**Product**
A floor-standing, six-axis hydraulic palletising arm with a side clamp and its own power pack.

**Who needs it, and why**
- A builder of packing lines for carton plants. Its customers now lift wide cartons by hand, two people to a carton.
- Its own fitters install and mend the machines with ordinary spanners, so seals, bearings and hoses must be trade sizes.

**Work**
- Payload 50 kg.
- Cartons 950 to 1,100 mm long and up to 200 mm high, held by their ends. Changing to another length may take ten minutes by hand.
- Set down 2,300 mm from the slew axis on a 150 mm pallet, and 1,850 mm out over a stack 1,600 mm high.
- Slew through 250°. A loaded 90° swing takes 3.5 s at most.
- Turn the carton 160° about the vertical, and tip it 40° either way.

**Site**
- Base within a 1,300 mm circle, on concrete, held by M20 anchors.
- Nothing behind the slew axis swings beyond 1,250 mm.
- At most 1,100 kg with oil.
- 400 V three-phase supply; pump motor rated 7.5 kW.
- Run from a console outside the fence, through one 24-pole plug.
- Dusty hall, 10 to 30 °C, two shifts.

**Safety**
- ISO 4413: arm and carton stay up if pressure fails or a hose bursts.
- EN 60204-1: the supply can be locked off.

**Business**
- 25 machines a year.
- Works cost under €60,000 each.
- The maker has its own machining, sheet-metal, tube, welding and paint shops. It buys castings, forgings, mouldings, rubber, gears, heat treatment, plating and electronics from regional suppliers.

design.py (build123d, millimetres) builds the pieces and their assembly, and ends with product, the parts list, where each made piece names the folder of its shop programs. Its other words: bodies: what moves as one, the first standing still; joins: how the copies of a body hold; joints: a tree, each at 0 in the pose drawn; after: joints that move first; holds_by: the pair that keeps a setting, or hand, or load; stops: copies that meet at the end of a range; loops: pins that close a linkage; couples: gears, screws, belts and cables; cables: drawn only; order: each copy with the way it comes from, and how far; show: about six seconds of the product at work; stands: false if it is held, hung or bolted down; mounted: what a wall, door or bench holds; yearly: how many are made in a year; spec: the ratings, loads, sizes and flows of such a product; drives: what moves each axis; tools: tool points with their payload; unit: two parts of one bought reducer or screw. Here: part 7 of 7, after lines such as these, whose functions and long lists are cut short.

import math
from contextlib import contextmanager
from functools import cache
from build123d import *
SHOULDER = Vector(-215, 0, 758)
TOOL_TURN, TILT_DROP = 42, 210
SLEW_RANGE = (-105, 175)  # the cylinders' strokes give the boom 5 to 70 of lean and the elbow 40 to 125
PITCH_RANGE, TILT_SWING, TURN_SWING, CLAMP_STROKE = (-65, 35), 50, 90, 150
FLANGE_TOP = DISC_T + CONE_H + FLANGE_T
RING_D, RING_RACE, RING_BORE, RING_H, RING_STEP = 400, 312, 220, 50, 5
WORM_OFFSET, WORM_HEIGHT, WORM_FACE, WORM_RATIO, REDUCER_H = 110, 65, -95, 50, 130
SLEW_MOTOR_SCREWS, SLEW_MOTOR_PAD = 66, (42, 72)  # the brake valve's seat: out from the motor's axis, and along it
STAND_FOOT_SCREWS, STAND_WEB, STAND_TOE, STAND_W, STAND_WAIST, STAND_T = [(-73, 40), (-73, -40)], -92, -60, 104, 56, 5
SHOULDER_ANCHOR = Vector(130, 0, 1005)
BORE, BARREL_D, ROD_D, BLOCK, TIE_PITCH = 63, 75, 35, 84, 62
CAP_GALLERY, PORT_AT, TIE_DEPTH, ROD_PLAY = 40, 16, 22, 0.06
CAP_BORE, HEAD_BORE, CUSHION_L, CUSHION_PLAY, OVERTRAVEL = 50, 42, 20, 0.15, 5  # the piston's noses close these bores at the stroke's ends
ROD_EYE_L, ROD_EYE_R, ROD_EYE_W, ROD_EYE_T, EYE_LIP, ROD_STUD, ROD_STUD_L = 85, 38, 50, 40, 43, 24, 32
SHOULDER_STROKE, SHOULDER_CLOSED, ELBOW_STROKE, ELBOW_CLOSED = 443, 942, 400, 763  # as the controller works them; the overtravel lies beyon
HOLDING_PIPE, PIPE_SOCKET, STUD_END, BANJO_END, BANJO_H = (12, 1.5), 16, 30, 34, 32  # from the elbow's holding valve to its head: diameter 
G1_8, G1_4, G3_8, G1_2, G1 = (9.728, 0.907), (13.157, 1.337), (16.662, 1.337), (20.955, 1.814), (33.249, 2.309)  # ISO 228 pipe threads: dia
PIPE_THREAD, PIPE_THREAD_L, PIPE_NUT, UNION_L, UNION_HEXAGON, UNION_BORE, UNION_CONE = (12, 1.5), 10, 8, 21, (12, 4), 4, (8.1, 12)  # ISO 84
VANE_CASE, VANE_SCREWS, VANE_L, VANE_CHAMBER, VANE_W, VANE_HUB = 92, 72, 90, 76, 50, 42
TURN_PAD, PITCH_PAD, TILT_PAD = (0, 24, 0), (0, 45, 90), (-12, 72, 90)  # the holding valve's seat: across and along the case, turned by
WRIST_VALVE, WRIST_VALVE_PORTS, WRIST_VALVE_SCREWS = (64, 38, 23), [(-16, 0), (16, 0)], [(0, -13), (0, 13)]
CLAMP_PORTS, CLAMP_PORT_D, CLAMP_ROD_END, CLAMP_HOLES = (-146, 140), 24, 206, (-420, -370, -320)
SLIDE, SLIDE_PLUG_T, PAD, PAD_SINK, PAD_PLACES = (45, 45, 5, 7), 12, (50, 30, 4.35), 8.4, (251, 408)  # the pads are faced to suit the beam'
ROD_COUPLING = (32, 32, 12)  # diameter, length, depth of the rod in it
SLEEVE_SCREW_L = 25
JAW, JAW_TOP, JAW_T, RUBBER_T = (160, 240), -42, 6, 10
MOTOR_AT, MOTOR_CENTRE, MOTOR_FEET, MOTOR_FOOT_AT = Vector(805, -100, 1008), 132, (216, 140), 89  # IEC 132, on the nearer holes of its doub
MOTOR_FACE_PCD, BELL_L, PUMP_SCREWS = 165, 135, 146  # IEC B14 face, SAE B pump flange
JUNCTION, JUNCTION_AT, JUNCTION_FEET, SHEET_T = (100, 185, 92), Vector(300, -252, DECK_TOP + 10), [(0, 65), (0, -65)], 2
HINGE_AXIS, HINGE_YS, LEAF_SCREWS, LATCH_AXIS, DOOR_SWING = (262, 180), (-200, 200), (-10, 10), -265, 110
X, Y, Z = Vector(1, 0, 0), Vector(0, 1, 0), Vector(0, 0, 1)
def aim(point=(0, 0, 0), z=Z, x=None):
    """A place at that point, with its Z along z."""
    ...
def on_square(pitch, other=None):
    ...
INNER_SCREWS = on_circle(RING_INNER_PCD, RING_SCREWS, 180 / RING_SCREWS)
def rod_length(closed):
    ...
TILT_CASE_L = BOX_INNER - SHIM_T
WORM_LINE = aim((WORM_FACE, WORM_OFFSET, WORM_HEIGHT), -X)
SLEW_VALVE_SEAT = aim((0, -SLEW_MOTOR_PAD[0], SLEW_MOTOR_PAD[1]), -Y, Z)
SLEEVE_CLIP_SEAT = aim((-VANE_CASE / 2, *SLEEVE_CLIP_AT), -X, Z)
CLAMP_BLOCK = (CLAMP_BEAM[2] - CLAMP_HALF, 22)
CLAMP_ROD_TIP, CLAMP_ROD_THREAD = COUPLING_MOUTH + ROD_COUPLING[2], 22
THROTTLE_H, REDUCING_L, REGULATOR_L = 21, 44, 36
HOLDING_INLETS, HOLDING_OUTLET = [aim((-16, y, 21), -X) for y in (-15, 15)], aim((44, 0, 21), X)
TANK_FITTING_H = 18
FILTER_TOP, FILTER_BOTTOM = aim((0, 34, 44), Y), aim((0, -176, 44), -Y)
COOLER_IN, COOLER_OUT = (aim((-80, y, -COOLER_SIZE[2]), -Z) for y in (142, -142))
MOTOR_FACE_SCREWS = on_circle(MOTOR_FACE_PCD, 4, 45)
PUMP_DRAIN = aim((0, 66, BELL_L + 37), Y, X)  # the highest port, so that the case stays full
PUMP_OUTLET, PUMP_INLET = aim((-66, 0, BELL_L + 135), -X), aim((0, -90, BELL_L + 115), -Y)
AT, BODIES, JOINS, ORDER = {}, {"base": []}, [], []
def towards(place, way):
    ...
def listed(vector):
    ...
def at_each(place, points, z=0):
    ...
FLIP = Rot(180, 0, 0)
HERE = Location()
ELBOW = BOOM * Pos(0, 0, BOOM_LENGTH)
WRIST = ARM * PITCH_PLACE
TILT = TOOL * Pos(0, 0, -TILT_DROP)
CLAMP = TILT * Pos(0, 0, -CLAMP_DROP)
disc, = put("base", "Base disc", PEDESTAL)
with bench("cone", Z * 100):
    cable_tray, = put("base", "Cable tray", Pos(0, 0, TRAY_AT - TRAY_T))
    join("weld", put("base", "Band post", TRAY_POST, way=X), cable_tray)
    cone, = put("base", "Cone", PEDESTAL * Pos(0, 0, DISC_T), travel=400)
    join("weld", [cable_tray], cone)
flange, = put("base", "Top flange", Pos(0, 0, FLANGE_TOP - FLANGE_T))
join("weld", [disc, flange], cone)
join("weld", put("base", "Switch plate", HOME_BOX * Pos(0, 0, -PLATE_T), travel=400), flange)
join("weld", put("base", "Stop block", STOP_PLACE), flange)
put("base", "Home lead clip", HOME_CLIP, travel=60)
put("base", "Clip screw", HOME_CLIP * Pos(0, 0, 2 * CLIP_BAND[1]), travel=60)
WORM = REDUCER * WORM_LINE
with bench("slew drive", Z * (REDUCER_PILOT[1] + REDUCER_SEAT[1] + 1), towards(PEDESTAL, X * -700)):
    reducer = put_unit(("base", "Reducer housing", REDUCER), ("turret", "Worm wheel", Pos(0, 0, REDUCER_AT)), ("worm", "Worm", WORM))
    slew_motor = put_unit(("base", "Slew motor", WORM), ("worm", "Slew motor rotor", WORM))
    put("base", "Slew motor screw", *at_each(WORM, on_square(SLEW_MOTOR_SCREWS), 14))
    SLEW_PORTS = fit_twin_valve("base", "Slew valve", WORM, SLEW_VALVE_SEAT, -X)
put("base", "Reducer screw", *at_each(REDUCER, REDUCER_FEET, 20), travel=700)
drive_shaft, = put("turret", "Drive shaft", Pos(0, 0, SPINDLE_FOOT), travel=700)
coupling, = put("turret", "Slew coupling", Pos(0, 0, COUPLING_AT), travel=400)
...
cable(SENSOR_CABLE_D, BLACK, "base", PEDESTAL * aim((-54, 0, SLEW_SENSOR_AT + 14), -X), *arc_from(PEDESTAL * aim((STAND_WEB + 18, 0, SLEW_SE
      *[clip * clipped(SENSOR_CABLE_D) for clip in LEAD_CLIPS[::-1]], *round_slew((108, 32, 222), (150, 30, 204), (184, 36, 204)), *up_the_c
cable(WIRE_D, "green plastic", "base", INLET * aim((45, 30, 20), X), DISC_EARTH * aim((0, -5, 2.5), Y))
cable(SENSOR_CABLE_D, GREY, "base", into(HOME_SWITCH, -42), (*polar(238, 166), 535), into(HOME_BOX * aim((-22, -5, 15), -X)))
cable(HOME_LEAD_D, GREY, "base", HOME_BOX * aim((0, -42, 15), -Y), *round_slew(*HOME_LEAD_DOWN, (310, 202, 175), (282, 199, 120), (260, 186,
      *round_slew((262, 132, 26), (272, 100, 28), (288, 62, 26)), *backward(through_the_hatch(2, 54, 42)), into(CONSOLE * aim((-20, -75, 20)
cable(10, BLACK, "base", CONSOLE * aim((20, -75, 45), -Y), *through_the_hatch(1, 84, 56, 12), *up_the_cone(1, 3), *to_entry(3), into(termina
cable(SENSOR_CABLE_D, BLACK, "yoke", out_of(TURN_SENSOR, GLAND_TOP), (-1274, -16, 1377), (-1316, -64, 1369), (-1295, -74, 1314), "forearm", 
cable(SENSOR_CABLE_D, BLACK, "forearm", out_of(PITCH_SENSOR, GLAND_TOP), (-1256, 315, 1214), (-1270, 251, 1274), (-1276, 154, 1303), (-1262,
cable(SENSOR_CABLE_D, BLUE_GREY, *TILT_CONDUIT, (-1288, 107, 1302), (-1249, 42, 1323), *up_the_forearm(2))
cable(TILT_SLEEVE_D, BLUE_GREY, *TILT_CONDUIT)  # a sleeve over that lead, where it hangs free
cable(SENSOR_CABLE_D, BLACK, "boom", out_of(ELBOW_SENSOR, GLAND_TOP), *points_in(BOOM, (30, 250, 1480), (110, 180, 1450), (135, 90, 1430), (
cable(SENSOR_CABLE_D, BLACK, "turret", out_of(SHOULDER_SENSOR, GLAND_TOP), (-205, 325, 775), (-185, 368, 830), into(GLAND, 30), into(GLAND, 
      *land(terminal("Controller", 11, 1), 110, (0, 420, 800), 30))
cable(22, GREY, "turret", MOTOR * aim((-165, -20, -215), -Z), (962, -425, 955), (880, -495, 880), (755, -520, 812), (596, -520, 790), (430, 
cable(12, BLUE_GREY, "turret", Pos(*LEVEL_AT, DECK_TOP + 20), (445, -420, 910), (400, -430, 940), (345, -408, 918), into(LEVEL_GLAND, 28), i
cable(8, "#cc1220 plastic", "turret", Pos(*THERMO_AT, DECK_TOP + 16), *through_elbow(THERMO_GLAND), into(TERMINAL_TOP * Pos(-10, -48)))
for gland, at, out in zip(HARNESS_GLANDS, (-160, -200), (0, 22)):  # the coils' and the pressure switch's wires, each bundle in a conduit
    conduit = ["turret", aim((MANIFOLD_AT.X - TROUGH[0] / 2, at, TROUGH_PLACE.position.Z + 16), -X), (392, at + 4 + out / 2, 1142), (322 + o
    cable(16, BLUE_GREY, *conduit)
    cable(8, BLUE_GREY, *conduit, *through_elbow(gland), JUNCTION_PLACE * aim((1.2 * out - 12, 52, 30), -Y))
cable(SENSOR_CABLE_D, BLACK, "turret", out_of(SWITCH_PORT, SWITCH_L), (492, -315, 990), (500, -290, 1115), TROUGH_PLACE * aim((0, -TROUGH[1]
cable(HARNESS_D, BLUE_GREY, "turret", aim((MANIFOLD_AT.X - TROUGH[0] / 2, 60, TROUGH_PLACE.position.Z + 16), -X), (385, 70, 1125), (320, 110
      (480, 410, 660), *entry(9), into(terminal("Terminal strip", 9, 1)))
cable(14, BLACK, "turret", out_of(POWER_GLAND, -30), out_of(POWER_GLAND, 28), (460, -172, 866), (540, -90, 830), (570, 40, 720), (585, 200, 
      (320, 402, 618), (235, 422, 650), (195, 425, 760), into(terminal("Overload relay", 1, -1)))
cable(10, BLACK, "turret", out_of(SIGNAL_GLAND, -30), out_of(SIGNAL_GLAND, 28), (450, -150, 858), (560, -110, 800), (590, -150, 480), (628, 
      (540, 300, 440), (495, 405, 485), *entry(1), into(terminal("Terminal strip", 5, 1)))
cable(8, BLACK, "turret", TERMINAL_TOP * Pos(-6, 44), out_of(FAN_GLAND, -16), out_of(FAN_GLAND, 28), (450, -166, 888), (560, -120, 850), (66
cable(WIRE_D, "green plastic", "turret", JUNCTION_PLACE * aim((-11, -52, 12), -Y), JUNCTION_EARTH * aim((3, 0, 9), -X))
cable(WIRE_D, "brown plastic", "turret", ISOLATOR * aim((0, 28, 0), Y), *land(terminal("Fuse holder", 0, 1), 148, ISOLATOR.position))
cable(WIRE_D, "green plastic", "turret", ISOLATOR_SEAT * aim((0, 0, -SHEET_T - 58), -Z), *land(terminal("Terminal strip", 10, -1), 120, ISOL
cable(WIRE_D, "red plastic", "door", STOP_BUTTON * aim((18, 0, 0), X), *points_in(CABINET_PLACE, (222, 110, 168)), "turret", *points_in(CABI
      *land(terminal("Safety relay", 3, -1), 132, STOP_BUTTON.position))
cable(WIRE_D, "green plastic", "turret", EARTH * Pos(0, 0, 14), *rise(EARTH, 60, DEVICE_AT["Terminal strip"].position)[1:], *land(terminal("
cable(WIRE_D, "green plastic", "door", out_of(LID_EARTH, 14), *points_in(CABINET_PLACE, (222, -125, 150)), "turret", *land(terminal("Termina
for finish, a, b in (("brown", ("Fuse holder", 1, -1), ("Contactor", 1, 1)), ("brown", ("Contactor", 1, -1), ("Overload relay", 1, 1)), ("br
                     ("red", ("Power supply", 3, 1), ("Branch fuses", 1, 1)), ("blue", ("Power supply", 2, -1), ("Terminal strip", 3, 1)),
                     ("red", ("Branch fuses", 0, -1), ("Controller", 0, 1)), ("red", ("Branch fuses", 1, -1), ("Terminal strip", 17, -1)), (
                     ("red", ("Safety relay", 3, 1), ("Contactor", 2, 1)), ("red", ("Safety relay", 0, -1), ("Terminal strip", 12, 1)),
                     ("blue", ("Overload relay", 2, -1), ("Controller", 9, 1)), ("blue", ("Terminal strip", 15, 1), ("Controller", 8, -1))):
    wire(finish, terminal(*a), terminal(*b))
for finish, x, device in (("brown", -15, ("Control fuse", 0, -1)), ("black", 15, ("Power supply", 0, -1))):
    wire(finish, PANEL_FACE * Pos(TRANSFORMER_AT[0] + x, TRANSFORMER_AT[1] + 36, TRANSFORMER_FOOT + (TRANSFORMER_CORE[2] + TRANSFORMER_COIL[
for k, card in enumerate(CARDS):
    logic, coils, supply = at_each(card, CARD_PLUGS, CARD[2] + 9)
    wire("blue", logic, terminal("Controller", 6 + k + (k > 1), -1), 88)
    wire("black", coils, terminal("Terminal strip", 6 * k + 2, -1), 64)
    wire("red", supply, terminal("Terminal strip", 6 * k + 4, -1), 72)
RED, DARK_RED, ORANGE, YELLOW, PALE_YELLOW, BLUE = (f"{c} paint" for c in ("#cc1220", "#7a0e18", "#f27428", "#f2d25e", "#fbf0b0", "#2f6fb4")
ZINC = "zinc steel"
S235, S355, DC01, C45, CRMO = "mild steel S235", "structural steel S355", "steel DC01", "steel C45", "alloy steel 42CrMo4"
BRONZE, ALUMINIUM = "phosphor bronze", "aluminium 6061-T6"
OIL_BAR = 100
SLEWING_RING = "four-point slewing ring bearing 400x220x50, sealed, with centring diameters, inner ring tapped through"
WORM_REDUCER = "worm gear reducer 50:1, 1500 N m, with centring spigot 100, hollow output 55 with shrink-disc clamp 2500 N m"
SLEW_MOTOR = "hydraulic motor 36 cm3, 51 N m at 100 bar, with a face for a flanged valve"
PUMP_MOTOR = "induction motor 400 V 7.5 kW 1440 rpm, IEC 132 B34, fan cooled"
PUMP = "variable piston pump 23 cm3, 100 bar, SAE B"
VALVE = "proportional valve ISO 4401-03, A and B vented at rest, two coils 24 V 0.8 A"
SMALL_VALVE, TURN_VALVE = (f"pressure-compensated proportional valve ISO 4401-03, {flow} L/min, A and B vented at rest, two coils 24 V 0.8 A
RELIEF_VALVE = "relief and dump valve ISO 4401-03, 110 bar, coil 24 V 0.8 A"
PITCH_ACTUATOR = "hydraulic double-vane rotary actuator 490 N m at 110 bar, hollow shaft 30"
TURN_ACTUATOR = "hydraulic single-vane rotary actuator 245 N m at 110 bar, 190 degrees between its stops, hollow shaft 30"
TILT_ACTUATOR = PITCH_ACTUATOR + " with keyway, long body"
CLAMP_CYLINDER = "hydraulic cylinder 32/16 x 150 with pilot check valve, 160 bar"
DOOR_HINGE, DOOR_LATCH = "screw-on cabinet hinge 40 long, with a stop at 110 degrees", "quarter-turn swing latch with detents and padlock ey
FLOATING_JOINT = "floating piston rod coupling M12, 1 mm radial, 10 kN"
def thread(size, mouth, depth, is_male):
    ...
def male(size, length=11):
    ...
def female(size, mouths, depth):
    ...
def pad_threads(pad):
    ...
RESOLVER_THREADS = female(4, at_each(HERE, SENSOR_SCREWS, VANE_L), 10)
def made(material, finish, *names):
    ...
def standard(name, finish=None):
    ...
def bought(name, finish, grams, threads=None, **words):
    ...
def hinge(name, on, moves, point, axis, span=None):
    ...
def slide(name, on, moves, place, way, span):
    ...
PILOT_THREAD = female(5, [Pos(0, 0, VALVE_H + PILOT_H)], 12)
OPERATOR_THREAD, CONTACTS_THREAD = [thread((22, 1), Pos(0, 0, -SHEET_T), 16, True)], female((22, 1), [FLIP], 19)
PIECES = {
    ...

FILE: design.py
    **made(C45, "chrome", "Shoulder rod", "Elbow rod"),
    **made("cast iron", "cast iron", "Piston"),
    **made(S355, PALE_YELLOW, "Near cheek", "Far cheek"),
    **made(C45, PALE_YELLOW, "Bearing housing"),
    **made(C45, "blackened steel", "Wrist yoke"),
    **made(ALUMINIUM, "aluminium", "Manifold", "Sensor spacer"),
    **made(S355, YELLOW, "Box top", "Box side", "Box apron", "Tilt lug", "Wide tilt lug", "Clamp beam", "Clamp slide", "Slide plug", "Slide cap", "Moving post", "Fixed post", "Post cap", "Post rib",
           "Jaw sleeve", "Sleeve nut", "Jaw plate", "Crush tube"),
    **made("acetal (POM)", "white plastic", "Wear pad"),
    **made("rubber NBR", "black rubber", "Jaw rubber", "Boom pipe liner", "Arm pipe liner"),
    **made("foam", "black rubber", "Cover gasket", "Door gasket"),
    **made(DC01, "steel", "Tilt shim"),
    **made("galvanised steel DX51D", ZINC, "Gear panel"),
    **made("FR4", "green plastic", "Valve card"),
    "Reducer screw": standard("ISO4762 M12x35"),
    "Slew motor screw": standard("ISO4762 M8x25"),
    "M8 screw": standard("ISO4762 M8x16"),
    "M8 long screw": standard("ISO4762 M8x20"),
    "Sensor cap screw": standard("ISO4762 M6x25"),
    "Retainer screw": standard("ISO4762 M6x20", ORANGE),
    "Tilt actuator screw": standard("ISO4762 M8x25", YELLOW),
    "Earth screw": standard("ISO4017 M6x16"),
    "Earth nut": standard("ISO4032 M6"),
    "Slew resolver screw": standard("ISO4762 M5x35"),
    "Outer ring screw": standard("ISO4762 M16x50"),
    "Hanger screw": standard("ISO4762 M16x20"),
    "Line clamp screw": standard("ISO4762 M5x30"),
    "Clip screw": standard("ISO4762 M4x8"),
    "Buffer screw": standard("ISO4762 M8x16"),
    "Flange screw": standard("ISO4017 M8x16", RED),
    "M5 screw": standard("ISO4762 M5x10"),
    "M6 screw": standard("ISO4762 M6x16"),
    "Inner ring screw": standard("ISO4762 M16x70"),
    "M12 screw": standard("ISO4762 M12x30"),
    "M10 screw": standard("ISO4762 M10x25"),
    "Gauge bolt": bought("banjo bolt M10x30 with O-rings, for the level gauge", ZINC, 22, male(10, 30)),
    "Cover bolt": standard("ISO4017 M12x60", RED),
    "Motor bolt": standard("ISO4017 M10x25"),
    "Valve screw": standard("ISO4762 M5x30"),
    "Pipe clamp screw": standard("ISO4762 M5x20", ORANGE),
    "Junction screw": standard("ISO4762 M6x20"),
    "M4 screw": standard("ISO4762 M4x10"),
    "Entry screw": standard("ISO4762 M5x16"),
    "Carrier screw": standard("ISO4762 M8x12"),
    "Panel screw": standard("ISO4762 M4x6"),
    "Transformer screw": standard("ISO4762 M4x8"),
    "Card screw": standard("ISO4762 M3x8"),
    "Resolver screw": standard("ISO4762 M4x8"),
    "Long resolver screw": standard("ISO4762 M4x30"),
    "Clamp screw": standard("ISO4762 M8x12"),
    "Sleeve bolt": standard("ISO4017 M10x90", YELLOW),
    "Sleeve screw": standard(f"ISO4017 M10x{SLEEVE_SCREW_L}", YELLOW),
    "Turn actuator screw": standard("ISO4762 M8x100"),
    "Pitch actuator screw": standard("ISO4762 M8x120"),
    "Housing screw": standard("ISO4762 M8x30", PALE_YELLOW),
    "Cheek bolt": standard("ISO4017 M12x25", PALE_YELLOW),
    "Cheek washer": standard("ISO7089 M12", PALE_YELLOW),
    "M10 nut": standard("ISO4032 M10"),
    "Piston nut": standard("ISO7040 M20"),
    "Spindle nut": standard("ISO4035 M20x1.5"),
    "Switch nut": standard("ISO4035 M12x1"),
    "Rod lock nut": standard("ISO4035 M12"),
    "Sleeve lock nut": standard("ISO4035 M10", YELLOW),
    "Gland nut": standard("ISO4035 M20x1.5"),
    "Pad screw": standard("ISO10642 M3x8"),
    "Eye set screw": standard("ISO4026 M6x8"),
    "Coupling set screw": standard("ISO4026 M8x12"),
    "Shoulder tie rod": standard(f"ROD M10x{tie_length(SHOULDER_STROKE)}"),
    "Elbow tie rod": standard(f"ROD M10x{tie_length(ELBOW_STROKE)}"),
    "Cross pin": bought("coiled spring pin ISO 8748 10x80, heavy", "blackened steel", 35),
    "Lug pin": bought("coiled spring pin ISO 8748 8x60, heavy", "blackened steel", 17),
    "Dowel": bought("coiled spring pin ISO 8748 10x20, heavy", "blackened steel", 9),
    "Case dowel": bought("dowel pin ISO 8734 6 m6 x 40, hardened", "steel", 9),
    "Housing dowel": bought("coiled spring pin ISO 8748 6x30, heavy", "blackened steel", 5),
    "Cover seal washer": bought("bonded sealing washer M12", RED, 2, material="steel"),
    "Sleeve spacer": bought("spacer 18x11x10", YELLOW, 12),
    "Panel standoff": standard("STANDOFF M5x14"),
    "Card standoff": standard("STANDOFF M3x10"),
    "Clinch nut": standard("CLINCH M5"),
    "Small clinch nut": standard("CLINCH M4"),
    "Barrel O-ring": standard("ORING 59x2.5"),
    "Gland O-ring": standard("ORING 46x2.5"),
    "Stud O-ring": standard("ORING 20x2"),
    "Wrist key": bought("parallel key DIN 6885 A 8x7x56", "steel", 24),
    "Circlip": bought("circlip DIN 471 30x1.5", ORANGE, 3, material="spring steel", flexible=True),
    "Trunnion circlip": bought("circlip DIN 471 30x1.5", "blackened steel", 3, material="spring steel", flexible=True),
    "Trunnion collar": bought("shaft clamp collar 30x45x10", ZINC, 65),
    "Disc spring": bought("disc spring DIN 2093 40x20.4x2, free height 3.1", "blackened steel", 15, material="spring steel"),
    "Dust seal": bought("shaft seal 50x68x8 NBR", "black rubber", 25, material="rubber NBR"),
    "Rod seal": bought("rod seal ring 35x43x6 NBR", "black rubber", 3, material="rubber NBR"),
    "Wiper": bought("wiper ring 35x40x4 NBR", "black rubber", 2, material="rubber NBR"),
    "Tilt wiper": bought("wiper ring 30x35x4 NBR", "black rubber", 2, material="rubber NBR"),
    "Wide tilt wiper": bought("wiper ring 38x43x4 NBR", "black rubber", 2, material="rubber NBR"),
    "Piston seal": bought("piston seal ring 63x53x8 NBR", "black rubber", 9, material="rubber NBR"),
    "Grease nipple": bought("grease nipple DIN 71412 M6", ZINC, 3, male((6, 1), 5.5)),
    "Clamp throttle": bought("in-line throttle G1/4", ZINC, 45, male(G1_4) + female(G1_4, [Pos(0, 0, THROTTLE_H)], 12)),
    "Reducing valve": bought("in-line pressure reducing valve G1/4 with free return, set to 50 bar", ZINC, 150, male(G1_4) + female(G1_4, [Pos(0, 0, REDUCING_L)], 12)),
    "Flow regulator": bought("in-line pressure-compensated flow regulator G1/4 with free return, 17.5 L/min", ZINC, 75, male(G1_4) + female(G1_4, [Pos(0, 0, REGULATOR_L)], 12)),
    "Oil cooler": bought("oil cooler 150 W/K with guarded fan 24 V 110 W", "dark grey paint", 9000, female(G1_2, [COOLER_IN, COOLER_OUT], 14)),
    "End bracket": bought("end bracket for DIN rail, screw clamp", "grey plastic", 14),
    "Eye bearing outer": bought("spherical plain bearing GE30 UK 2RS, maintenance-free", "steel", 80),
    "Eye bearing inner": bought("spherical plain bearing GE30 UK 2RS, maintenance-free", "steel", 80),
    "Wrist bearing outer": bought("angular contact ball bearing 7206 B 2RS", "steel", 110),
    "Wrist bearing inner": bought("angular contact ball bearing 7206 B 2RS", "steel", 90),
    "Pitch bearing outer": bought("self-aligning ball bearing 2206 2RS", "steel", 140),
    "Pitch bearing inner": bought("self-aligning ball bearing 2206 2RS", "steel", 120),
    "Slewing ring outer": bought(SLEWING_RING, DARK_RED, 14500),
    "Slewing ring inner": bought(SLEWING_RING, "blackened steel", 13500, female(16, at_each(HERE, INNER_SCREWS, RING_H), RING_H - RING_STEP)),
    "Reducer housing": bought(WORM_REDUCER, BLUE, 24000, female(8, at_each(WORM_LINE, on_square(SLEW_MOTOR_SCREWS)), 18) + female(8, at_each(HERE, STAND_FOOT_SCREWS, REDUCER_H), 16)),
    "Worm wheel": bought(WORM_REDUCER, "bronze", 10500),
    "Worm": bought(WORM_REDUCER, "steel", 1200),
    "Slew motor": bought(SLEW_MOTOR, BLUE, 3900, female(5, at_each(SLEW_VALVE_SEAT, WRIST_VALVE_SCREWS), 8.5)),
    "Slew motor rotor": bought(SLEW_MOTOR, "steel", 1000),
    "Slew coupling": bought("multi-plate slip coupling with double disc pack, slips at 1400 N m, takes 0.4 mm of offset, shrink-disc clamp hubs 55", "steel", 11500),
    "Locking bush": bought("taper locking bush 55x65, self-centring clamp, 2500 N m", "steel", 1000),
    "Slew resolver": bought("hollow-shaft resolver, bore 55, with clamp ring", "aluminium", 500),
    "Slew resolver rotor": bought("hollow-shaft resolver, bore 55, with clamp ring", "steel", 450),
    "Resolver": bought("hollow-shaft resolver, bore 12, with clamp ring, own bearings and stator spring plate", "dark grey paint", 330),
    "Resolver rotor": bought("hollow-shaft resolver, bore 12, with clamp ring, own bearings and stator spring plate", "steel", 120),
    "Slew buffer": bought("block buffer 70x48x115 of solid polyurethane 90 Shore A on a steel foot, 1150 J at 46 mm", "black plastic", 500),
    "Home switch": bought("inductive proximity switch M12x1, 4 mm, 24 V", "chrome", 25, male((12, 1), 42)),
    "Home box": bought("terminal box IP65, 8 poles", RED, 160),
    "Mains inlet": bought("mains inlet connector 400 V 32 A, 3 poles and earth, with lockable isolator", RED, 900),
    "Console socket": bought("socket connector 24 poles, 24 V, for the console with its pendant, the fence and the conveyor", RED, 600),
    "Hose end": bought("hose fitting G1/4, straight, with seal ring", ZINC, 60, male(G1_4)),
    "Large hose end": bought("hose fitting G3/8, straight, with seal ring", ZINC, 85, male(G3_8)),
    "Hose elbow": bought("hose fitting G1/4, swivel elbow, with seal ring", ZINC, 95, male(G1_4)),
    "Hose banjo": bought("hose fitting G1/4, banjo with hollow bolt and seal rings", ZINC, 100, male(G1_4)),
    "Large hose elbow": bought("hose fitting G3/8, swivel elbow, with seal ring", ZINC, 130, male(G3_8)),
    "Holding pipe stud": bought("cutting-ring pipe fitting G3/8 for 12 tube, straight, with seal ring, 250 bar", ZINC, 85, male(G3_8)),
    "Holding pipe banjo": bought("cutting-ring pipe fitting for 12 tube, banjo for hollow bolt G3/8, 250 bar", ZINC, 120),
    "Holding pipe bolt": bought("hollow bolt G3/8 with seal rings, for the pipe's banjo", ZINC, 75, [thread(G3_8, Pos(0, 0, -BANJO_H), 11, True)]),
    "Main hose end": bought("hose fitting G1/2, straight, with seal ring", ZINC, 130, male(G1_2)),
    "Suction hose end": bought("hose fitting G1, straight, crimped, with seal ring", ZINC, 380, male(G1)),
    "Pipe union": bought("weld-on connector ISO 8434-1 L6, M12x1.5 with 24 degree cone, for 10 tube, 315 bar", ORANGE, 13, [thread(PIPE_THREAD, Pos(0, 0, UNION_L), PIPE_THREAD_L, True)], material="steel"),
    "Pipe end": bought("hose fitting DKOL L6, swivel nut M12x1.5 and 24 degree cone with O-ring, 315 bar", ZINC, 45, female(PIPE_THREAD, [FLIP], PIPE_NUT)),
    "Tank plug": bought("hexagon plug G1/8", RED, 13, male(G1_8, 8)),
    "Gallery plug": bought("hexagon plug G1/2", ZINC, 85, male(G1_2, 12)),
    "Holding valve": bought("twin counterbalance valve G3/8, banjo mounted, 130 bar", ZINC, 800, male(G3_8) + female(G3_8, [*HOLDING_INLETS, HOLDING_OUTLET], 12)),

    "Counterbalance valve": bought("direct-acting counterbalance valve G3/8 with free inflow, banjo mounted, 110 bar", ZINC, 550, male(G3_8) + female(G3_8, [HOLDING_OUTLET], 12)),
    "Wrist valve": bought("twin counterbalance valve G1/4, flanged with O-rings, 130 bar", ZINC, 380, female(G1_4, at_each(HERE, WRIST_VALVE_PORTS, WRIST_VALVE[2]), 12)),
    "Slew valve": bought("twin counterbalance valve G1/4, 20 L/min, flanged with O-rings, 130 bar", ZINC, 380, female(G1_4, at_each(HERE, WRIST_VALVE_PORTS, WRIST_VALVE[2]), 12)),
    "Valve body": bought(VALVE, BLUE, 1900),
    "Valve pilot": bought(VALVE, "aluminium", 500, PILOT_THREAD),
    "Small valve body": bought(SMALL_VALVE, BLUE, 1900),
    "Small valve pilot": bought(SMALL_VALVE, "aluminium", 500, PILOT_THREAD),
    "Turn valve body": bought(TURN_VALVE, BLUE, 1900),
    "Turn valve pilot": bought(TURN_VALVE, "aluminium", 500, PILOT_THREAD),
    "Relief valve body": bought(RELIEF_VALVE, "grey paint", 1900),
    "Relief valve pilot": bought(RELIEF_VALVE, "aluminium", 500, PILOT_THREAD),
    "Valve trough": bought("plug-in wiring trough for 8 valves, 24 V", "#9fb4d0 paint", 900),
    "Pressure switch": bought("pressure switch G1/2, 24 V", RED, 280, male(G1_2)),
    "Level switch": bought("oil level switch G1/4, 24 V", RED, 120, male(G1_4)),
    "Oil thermostat": bought("oil thermostat G1/4, fan at 45 C, stop at 65 C, 24 V", RED, 140, male(G1_4)),
    "Breather": bought("filler breather G1", RED, 200, male(G1)),
    "Strainer": bought("tank strainer G1 with G1 port, with seal ring", ZINC, 400, male(G1, 20) + female(G1, [Pos(0, 0, TANK_FITTING_H)], 14)),
    "Return diffuser": bought("tank diffuser G1 with G1/2 port, with seal ring", ZINC, 400, male(G1, 20) + female(G1_2, [Pos(0, 0, TANK_FITTING_H)], 14)),
    "Drain bush": bought("reducing bush G1 to G3/8, with seal ring", ZINC, 280, male(G1, 20) + female(G3_8, [Pos(0, 0, TANK_FITTING_H)], 14)),
    "Pressure filter": bought("pressure filter 10 um with check valve, 40 L/min", "grey paint", 4000, female(G1_2, [FILTER_TOP, FILTER_BOTTOM], 14)),
    "Return filter": bought("return filter 25 um with bypass, 60 L/min", "grey paint", 2200, female(G1_2, [FILTER_TOP, FILTER_BOTTOM], 14)),
    "Level gauge": bought("oil level gauge, 127 centres", "aluminium", 170),
    "Pump motor": bought(PUMP_MOTOR, "#a81018 paint", 52000, female(10, at_each(HERE, MOTOR_FACE_SCREWS), 16)),
    "Motor cowl": bought(PUMP_MOTOR, RED, 1800),
    "Motor rotor": bought(PUMP_MOTOR, "steel", 19000),
    "Bell housing": bought("bell housing IEC 132 B14 to SAE B", "dark grey paint", 2400, female(12, at_each(HERE, [(x * PUMP_SCREWS / 2, 0) for x in (-1, 1)], BELL_L), 20)),
    "Pump coupling": bought("jaw coupling, bores 38 and 22.2 with keyways", "steel", 2000, female(8, [aim((0, 33, 42), Y)], 14)),
    "Pump": bought(PUMP, "dark grey paint", 12000, female(G1_2, [PUMP_OUTLET], 14) + female(G3_8, [PUMP_DRAIN], 12) + female(G1, [PUMP_INLET], 14)),
    "Pump rotor": bought(PUMP, "steel", 2500),
    "Pitch actuator": bought(PITCH_ACTUATOR, "blackened steel", 3600, pad_threads(PITCH_PAD) + RESOLVER_THREADS + female(4, [SLEEVE_CLIP_SEAT], 8)),
    "Pitch rotor": bought(PITCH_ACTUATOR, "steel", 650),
    "Turn actuator": bought(TURN_ACTUATOR, "steel", 3550, pad_threads(TURN_PAD) + RESOLVER_THREADS),
    "Turn rotor": bought(TURN_ACTUATOR, "steel", 550),
    "Tilt actuator": bought(TILT_ACTUATOR, YELLOW, 6500, pad_threads(TILT_PAD) + female(8, at_each(HERE, on_square(VANE_SCREWS), TILT_CASE_L) + at_each(FLIP, on_square(VANE_SCREWS)), 16)),
    "Tilt rotor": bought(TILT_ACTUATOR, "steel", 950),
    "Clamp cylinder": bought(CLAMP_CYLINDER, "steel", 2100, female(G1_4, at_each(HERE, [(x, 0) for x in CLAMP_PORTS], CLAMP_BLOCK[1]), 12) + female(8, [aim((x, 0, CLAMP_BLOCK[0]), -Z) for x in CLAMP_PORTS], 14)),
    "Clamp rod": bought(CLAMP_CYLINDER, "chrome", 630, [thread(12, aim(X * CLAMP_ROD_TIP, X), CLAMP_ROD_THREAD, True)]),
    "Rod coupling case": bought(FLOATING_JOINT, ZINC, 75, female(12, [FLIP], ROD_COUPLING[2] + 2)),
    "Rod coupling stud": bought(FLOATING_JOINT, ZINC, 45, [thread(12, Pos(0, 0, ROD_COUPLING[1] + SLIDE_PLUG_T + 1), SLIDE_PLUG_T + 1, True)]),
    "Junction spacer": bought("spacer 16x6.6x10", ZINC, 13),
    "Junction seal": bought("self-adhesive closed-cell foam seal strip 6x3", "black rubber", 3, material="foam"),
    "Junction terminals": bought("terminal block, 30 poles, 500 V 24 A, with earth foot", "grey plastic", 160),
    "Junction pillar": bought("hexagon pillar M4x88", ZINC, 28, male((4, 0.7), 6) + female(4, [Pos(0, 0, JUNCTION[2] - 2 * SHEET_T)], 10)),
    "Conduit gland": bought("conduit gland M32 with seal ring", "chrome", 64, male((32, 1.5), 12)),
    "Conduit nut": bought("gland lock nut M32x1.5", "chrome", 10, female((32, 1.5), [FLIP], 4)),
    "Small conduit gland": bought("conduit gland M20 with seal ring", "chrome", 40, male((20, 1.5), 12)),
    "Small conduit nut": bought("gland lock nut M20x1.5", "chrome", 6, female((20, 1.5), [FLIP], 4)),
    "Power gland": bought("cable gland M25 for 14 cable, with seal ring", "chrome", 50, male((25, 1.5), 12)),
    "Signal gland": bought("cable gland M20 for 10 cable, with seal ring", "chrome", 40, male((20, 1.5), 12)),
    "Fan gland": bought("cable gland M16 for 8 cable, with seal ring", "chrome", 28, male((16, 1.5), 12)),
    "Harness elbow": bought("elbow conduit gland M25 with seal ring", "chrome", 80, male((25, 1.5), 12)),
    "Thermostat elbow": bought("elbow cable gland M16 for 8 cable, with seal ring", RED, 45, male((16, 1.5), 12)),
    "M25 gland nut": bought("gland lock nut M25x1.5", "chrome", 8, female((25, 1.5), [FLIP], 4)),
    "M16 gland nut": bought("gland lock nut M16x1.5", "chrome", 5, female((16, 1.5), [FLIP], 4)),
    "Band clamp": bought("strain relief clamp block, polyamide with rubber inserts, for five lines", "black plastic", 50),
    "Hatch clamp": bought("strain relief clamp block, polyamide with rubber inserts, for three cables", "black plastic", 38),
    "Lead clip": bought("rubber-lined cable clamp DIN 3016, 6", ZINC, 4),
    "Sleeve clip": bought("rubber-lined cable clamp DIN 3016, 12", ZINC, 6),
    "Home lead clip": bought("rubber-lined cable clamp DIN 3016, 10", ZINC, 5),
    "Entry plate": bought("cable entry plate with 10 gripping grommets", "black plastic", 180),
    "Hose grommet": bought("split gripping grommet 44, for two hoses", "black rubber", 45, material="rubber NBR"),
    "Lead grommet": bought("split cable clamp grommet 44, for three cables", "black rubber", 45, material="rubber NBR"),
    "Slot grommet": bought("gripping grommet 44x12, for four cables", "black rubber", 5, material="rubber NBR"),
    "Beam grommet": bought("split gripping grommet 26, for four cables", "black rubber", 6, material="rubber NBR"),
    "Tube bung": bought("tube insert grommet 80x80, for three cables", "black rubber", 120, material="rubber NBR"),
    "Cable gland": bought("cable gland M20", RED, 40, male((20, 1.5), 12)),
    "Hinge base": bought(DOOR_HINGE, RED, 45),
    "Hinge leaf": bought(DOOR_HINGE, RED, 65),
    "Latch base": bought(DOOR_LATCH, ZINC, 55),
    "Latch finger": bought(DOOR_LATCH, ZINC, 30),
    "DIN rail": bought("DIN rail 35x7.5, 420 long", ZINC, 140),
    "Short DIN rail": bought("DIN rail 35x7.5, 295 long", ZINC, 100),
    "Transformer": bought("control transformer 400 to 230 V, 400 VA, core EI 120", "dark grey paint", 4200),
    "Isolator": bought("isolator switch 400 V 32 A, 3 poles", "black plastic", 60, OPERATOR_THREAD),
    "Isolator contacts": bought("isolator switch 400 V 32 A, 3 poles", "grey plastic", 180, CONTACTS_THREAD),
    "Stop button": bought("emergency stop button, 2 break contacts, 24 V", "#e01010 plastic", 40, OPERATOR_THREAD),
    "Stop button contacts": bought("emergency stop button, 2 break contacts, 24 V", "black plastic", 50, CONTACTS_THREAD),
    "Fuse holder": bought("fuse holder with 3 fuses 20 A, DIN rail clip", "white plastic", 220),
    "Control fuse": bought("fuse holder with 2 fuses 2 A, DIN rail clip", "white plastic", 130),
    "Branch fuses": bought("fuse holder 24 V with 3 fuses, 2 A, 6.3 A and 8 A, DIN rail clip", "dark grey plastic", 60),
    "Contactor": bought("contactor 7.5 kW, coil 24 V, DIN rail clip", "grey plastic", 480),
    "Overload relay": bought("motor overload relay 12 to 18 A, DIN rail clip", "grey plastic", 250),
    "Safety relay": bought("two-channel safety relay 24 V, DIN rail clip", "yellow plastic", 320),
    "Power supply": bought("power supply 230 V to 24 V, 15 A, DIN rail clip", "aluminium", 1600),
    "Controller": bought("six-axis servo controller with resolver inputs, 24 V 20 W, DIN rail clip", "dark grey plastic", 1400),
    "Terminal strip": bought("terminal strip, 48 poles with earth, DIN rail clip", "#c8bfa0 plastic", 600),
}
for name, closed in (("Shoulder rod", SHOULDER_CLOSED), ("Elbow rod", ELBOW_CLOSED)):
    PIECES[name]["threads"] = [thread((ROD_STUD, 2), Pos(0, 0, rod_length(closed) + ROD_STUD_L), ROD_STUD_L - 4, True)]
PIECES["Cylinder cap"]["threads"] = female(10, at_each(HERE, on_square(TIE_PITCH)), TIE_DEPTH + 2)
PIECES["Rod eye"]["threads"] = female((ROD_STUD, 2), [aim((0, -ROD_EYE_L, ROD_EYE_T / 2), -Y)], ROD_STUD_L + 3)

SHOULDER_WORK, ELBOW_WORK = ((closed - length, closed + stroke - length) for closed, stroke, length in ((SHOULDER_CLOSED, SHOULDER_STROKE, SHOULDER_LENGTH), (ELBOW_CLOSED, ELBOW_STROKE, ELBOW_LENGTH)))
SHOULDER_TRAVEL, ELBOW_TRAVEL = ((low - OVERTRAVEL, high + OVERTRAVEL) for low, high in (SHOULDER_WORK, ELBOW_WORK))


def swing(pivot, anchor, eye, travel):
    """How far a link turns from the pose as drawn when its cylinder runs out so far."""
    a, b, length = (anchor - pivot).length, (eye - pivot).length, (eye - anchor).length
    opening = lambda side: math.degrees(math.acos((a * a + b * b - side * side) / (2 * a * b)))
    return round(opening(length + travel) - opening(length), 2)


SHOULDER_RANGE = [swing(SHOULDER, SHOULDER_ANCHOR, SHOULDER_EYE, travel) for travel in SHOULDER_WORK]
ELBOW_RANGE = [swing(ELBOW.position, ELBOW_ANCHOR, ELBOW_EYE, travel) for travel in ELBOW_WORK]

product = {
    "name": "Hydraulic palletising arm with side clamp",
    "yearly": 25,

    "pieces": PIECES,
    "bodies": BODIES,
    "joins": JOINS,  # the welds' beads are not drawn
    "joints": [
        hinge("slew", "base", "turret", (0, 0, FLANGE_TOP + RING_H / 2), Z, SLEW_RANGE),
        hinge("worm", "base", "worm", WORM.position, towards(WORM, Z)),
        hinge("pump", "turret", "pump shaft", MOTOR_AT, Y),
        hinge("shoulder", "turret", "boom", SHOULDER, -Y, SHOULDER_RANGE),
        hinge("shoulder anchor", "turret", "shoulder barrel", SHOULDER_ANCHOR, Y),
        slide("shoulder stroke", "shoulder barrel", "shoulder rod", SHOULDER_LINE, Z, SHOULDER_TRAVEL),
        hinge("elbow", "boom", "forearm", ELBOW.position, Y, ELBOW_RANGE),
        hinge("elbow anchor", "boom", "elbow barrel", ELBOW_ANCHOR, Y),
        slide("elbow stroke", "elbow barrel", "elbow rod", ELBOW_LINE, Z, ELBOW_TRAVEL),
        hinge("wrist pitch", "forearm", "yoke", WRIST.position, Y, PITCH_RANGE),
        hinge("tool turn", "yoke", "tool box", WRIST.position, Z, (-TURN_SWING - TOOL_TURN, TURN_SWING - TOOL_TURN)),
        hinge("tool tilt", "tool box", "clamp", TILT.position, towards(TILT, X), (-TILT_SWING, TILT_SWING)),
        slide("clamp", "clamp", "jaw", CLAMP, X, (0, CLAMP_STROKE)),
        *[{**hinge(body, "turret", body, place.position, towards(place, Z), (0, 90)), "holds_by": pair} for (body, place), pair in zip(LATCHES.items(), latches)],
        {**hinge("door", "turret", "door", HINGES[0].position, Z, (0, DOOR_SWING)), "after": dict.fromkeys(LATCHES, 90), "holds_by": "hand"},
    ],
    "loops": [{"between": ["shoulder rod", "boom"], "at": listed(SHOULDER_EYE), "axis": listed(Y)},
              {"between": ["elbow rod", "forearm"], "at": listed(ELBOW_EYE), "axis": listed(Y)}],
    "couples": [{"follows": "worm", "drive": "slew", "ratio": WORM_RATIO, "between": ["Worm-1", "Worm wheel-1"], "unit": True}],
    "stops": [{"joint": "clamp", "at": at, "between": ["Clamp rod-1", "Clamp cylinder-1"]} for at in (0, CLAMP_STROKE)],
    # At 100 bar, and 110 at the peak. The shoulder's cylinder lifts by pulling 21.5 kN, the elbow's by pushing 31 kN;
    # both are rated on their shortest levers. The pump's 32 L/min give each speed alone; the shoulder sinks at 23 deg/s.
    # The slew's peak is what its coupling slips at. The worm doesn't lock: the brake valve shuts the oil in the motor, and the turret's 560 J are spent in the coupling in 23 degrees.
    # The flow regulators hold a runaway slew to 58 deg/s, 630 J; with the drive's 270 J over the crush that is 900 J, in a buffer of 1150.
    # Wide open, the wrist's valves give pitch and tilt 67 deg/s and the turn 95.
    "drives": [
        {"joint": "slew", "by": slew_motor, "rated": 1100, "peak": 1400, "speed": 55, "brake": True},
        {"joint": "shoulder", "by": ["Shoulder barrel-1", "Piston-2"], "rated": 5900, "peak": 6400, "speed": 32, "brake": True},
        {"joint": "elbow", "by": ["Elbow barrel-1", "Piston-1"], "rated": 4800, "peak": 5300, "speed": 30, "brake": True},
        {"joint": "wrist pitch", "by": pitch_actuator, "rated": 420, "peak": 490, "speed": 60, "brake": True},
        {"joint": "tool turn", "by": turn_actuator, "rated": 210, "peak": 245, "speed": 90, "brake": True},
        {"joint": "tool tilt", "by": tilt_actuator, "rated": 420, "peak": 490, "speed": 60, "brake": True},
        {"joint": "clamp", "by": clamp_cylinder, "rated": 1500, "peak": 1800, "speed": 100, "brake": True},
    ],
    "tools": [{"on": "Clamp beam-1", "at": listed((CLAMP * Pos(67, 0, JAW_TOP - JAW[1] / 2)).position), "payload_kg": 50}],
    "cables": CABLES,
    "order": ORDER,  # screws that carry the arm are grade 10.9, tie rods 8.8; all go in with thread lock
    "show": [
        {"move": {"clamp": 80, "shoulder": 16, "elbow": 8, "wrist pitch": 8, "tool turn": -TOOL_TURN}, "seconds": 0.9},
        {"move": {"clamp": 10}, "seconds": 0.7},
        {"move": {"shoulder": 5, "elbow": 45, "wrist pitch": -40}, "seconds": 1.3},
        {"move": {"slew": 100, "tool turn": -100, "tool tilt": 12}, "seconds": 1.9},
        {"move": {"shoulder": 33, "elbow": 48, "wrist pitch": -15, "tool tilt": 0}, "seconds": 1.3},
        {"move": {"clamp": 70}, "seconds": 0.6},
    ],
    "stands": False,
    "mounted": ["Base disc-1"],  # by four floor anchors
    "spec": {"grams": 833000, "volts": 400, "watts": 7500,
             "flows": [{"of": "oil", "bar": OIL_BAR, "in": listed(a.position), "out": listed(b.position), "bore": 5} for a, b in OIL_WAYS],
             "loads": [{"in": copy, "bar": OIL_BAR} for copy in ("Shoulder barrel-1", "Elbow barrel-1", "Boom pipe-1", "Forearm pipe-1", "Holding pipe-1")]},
}
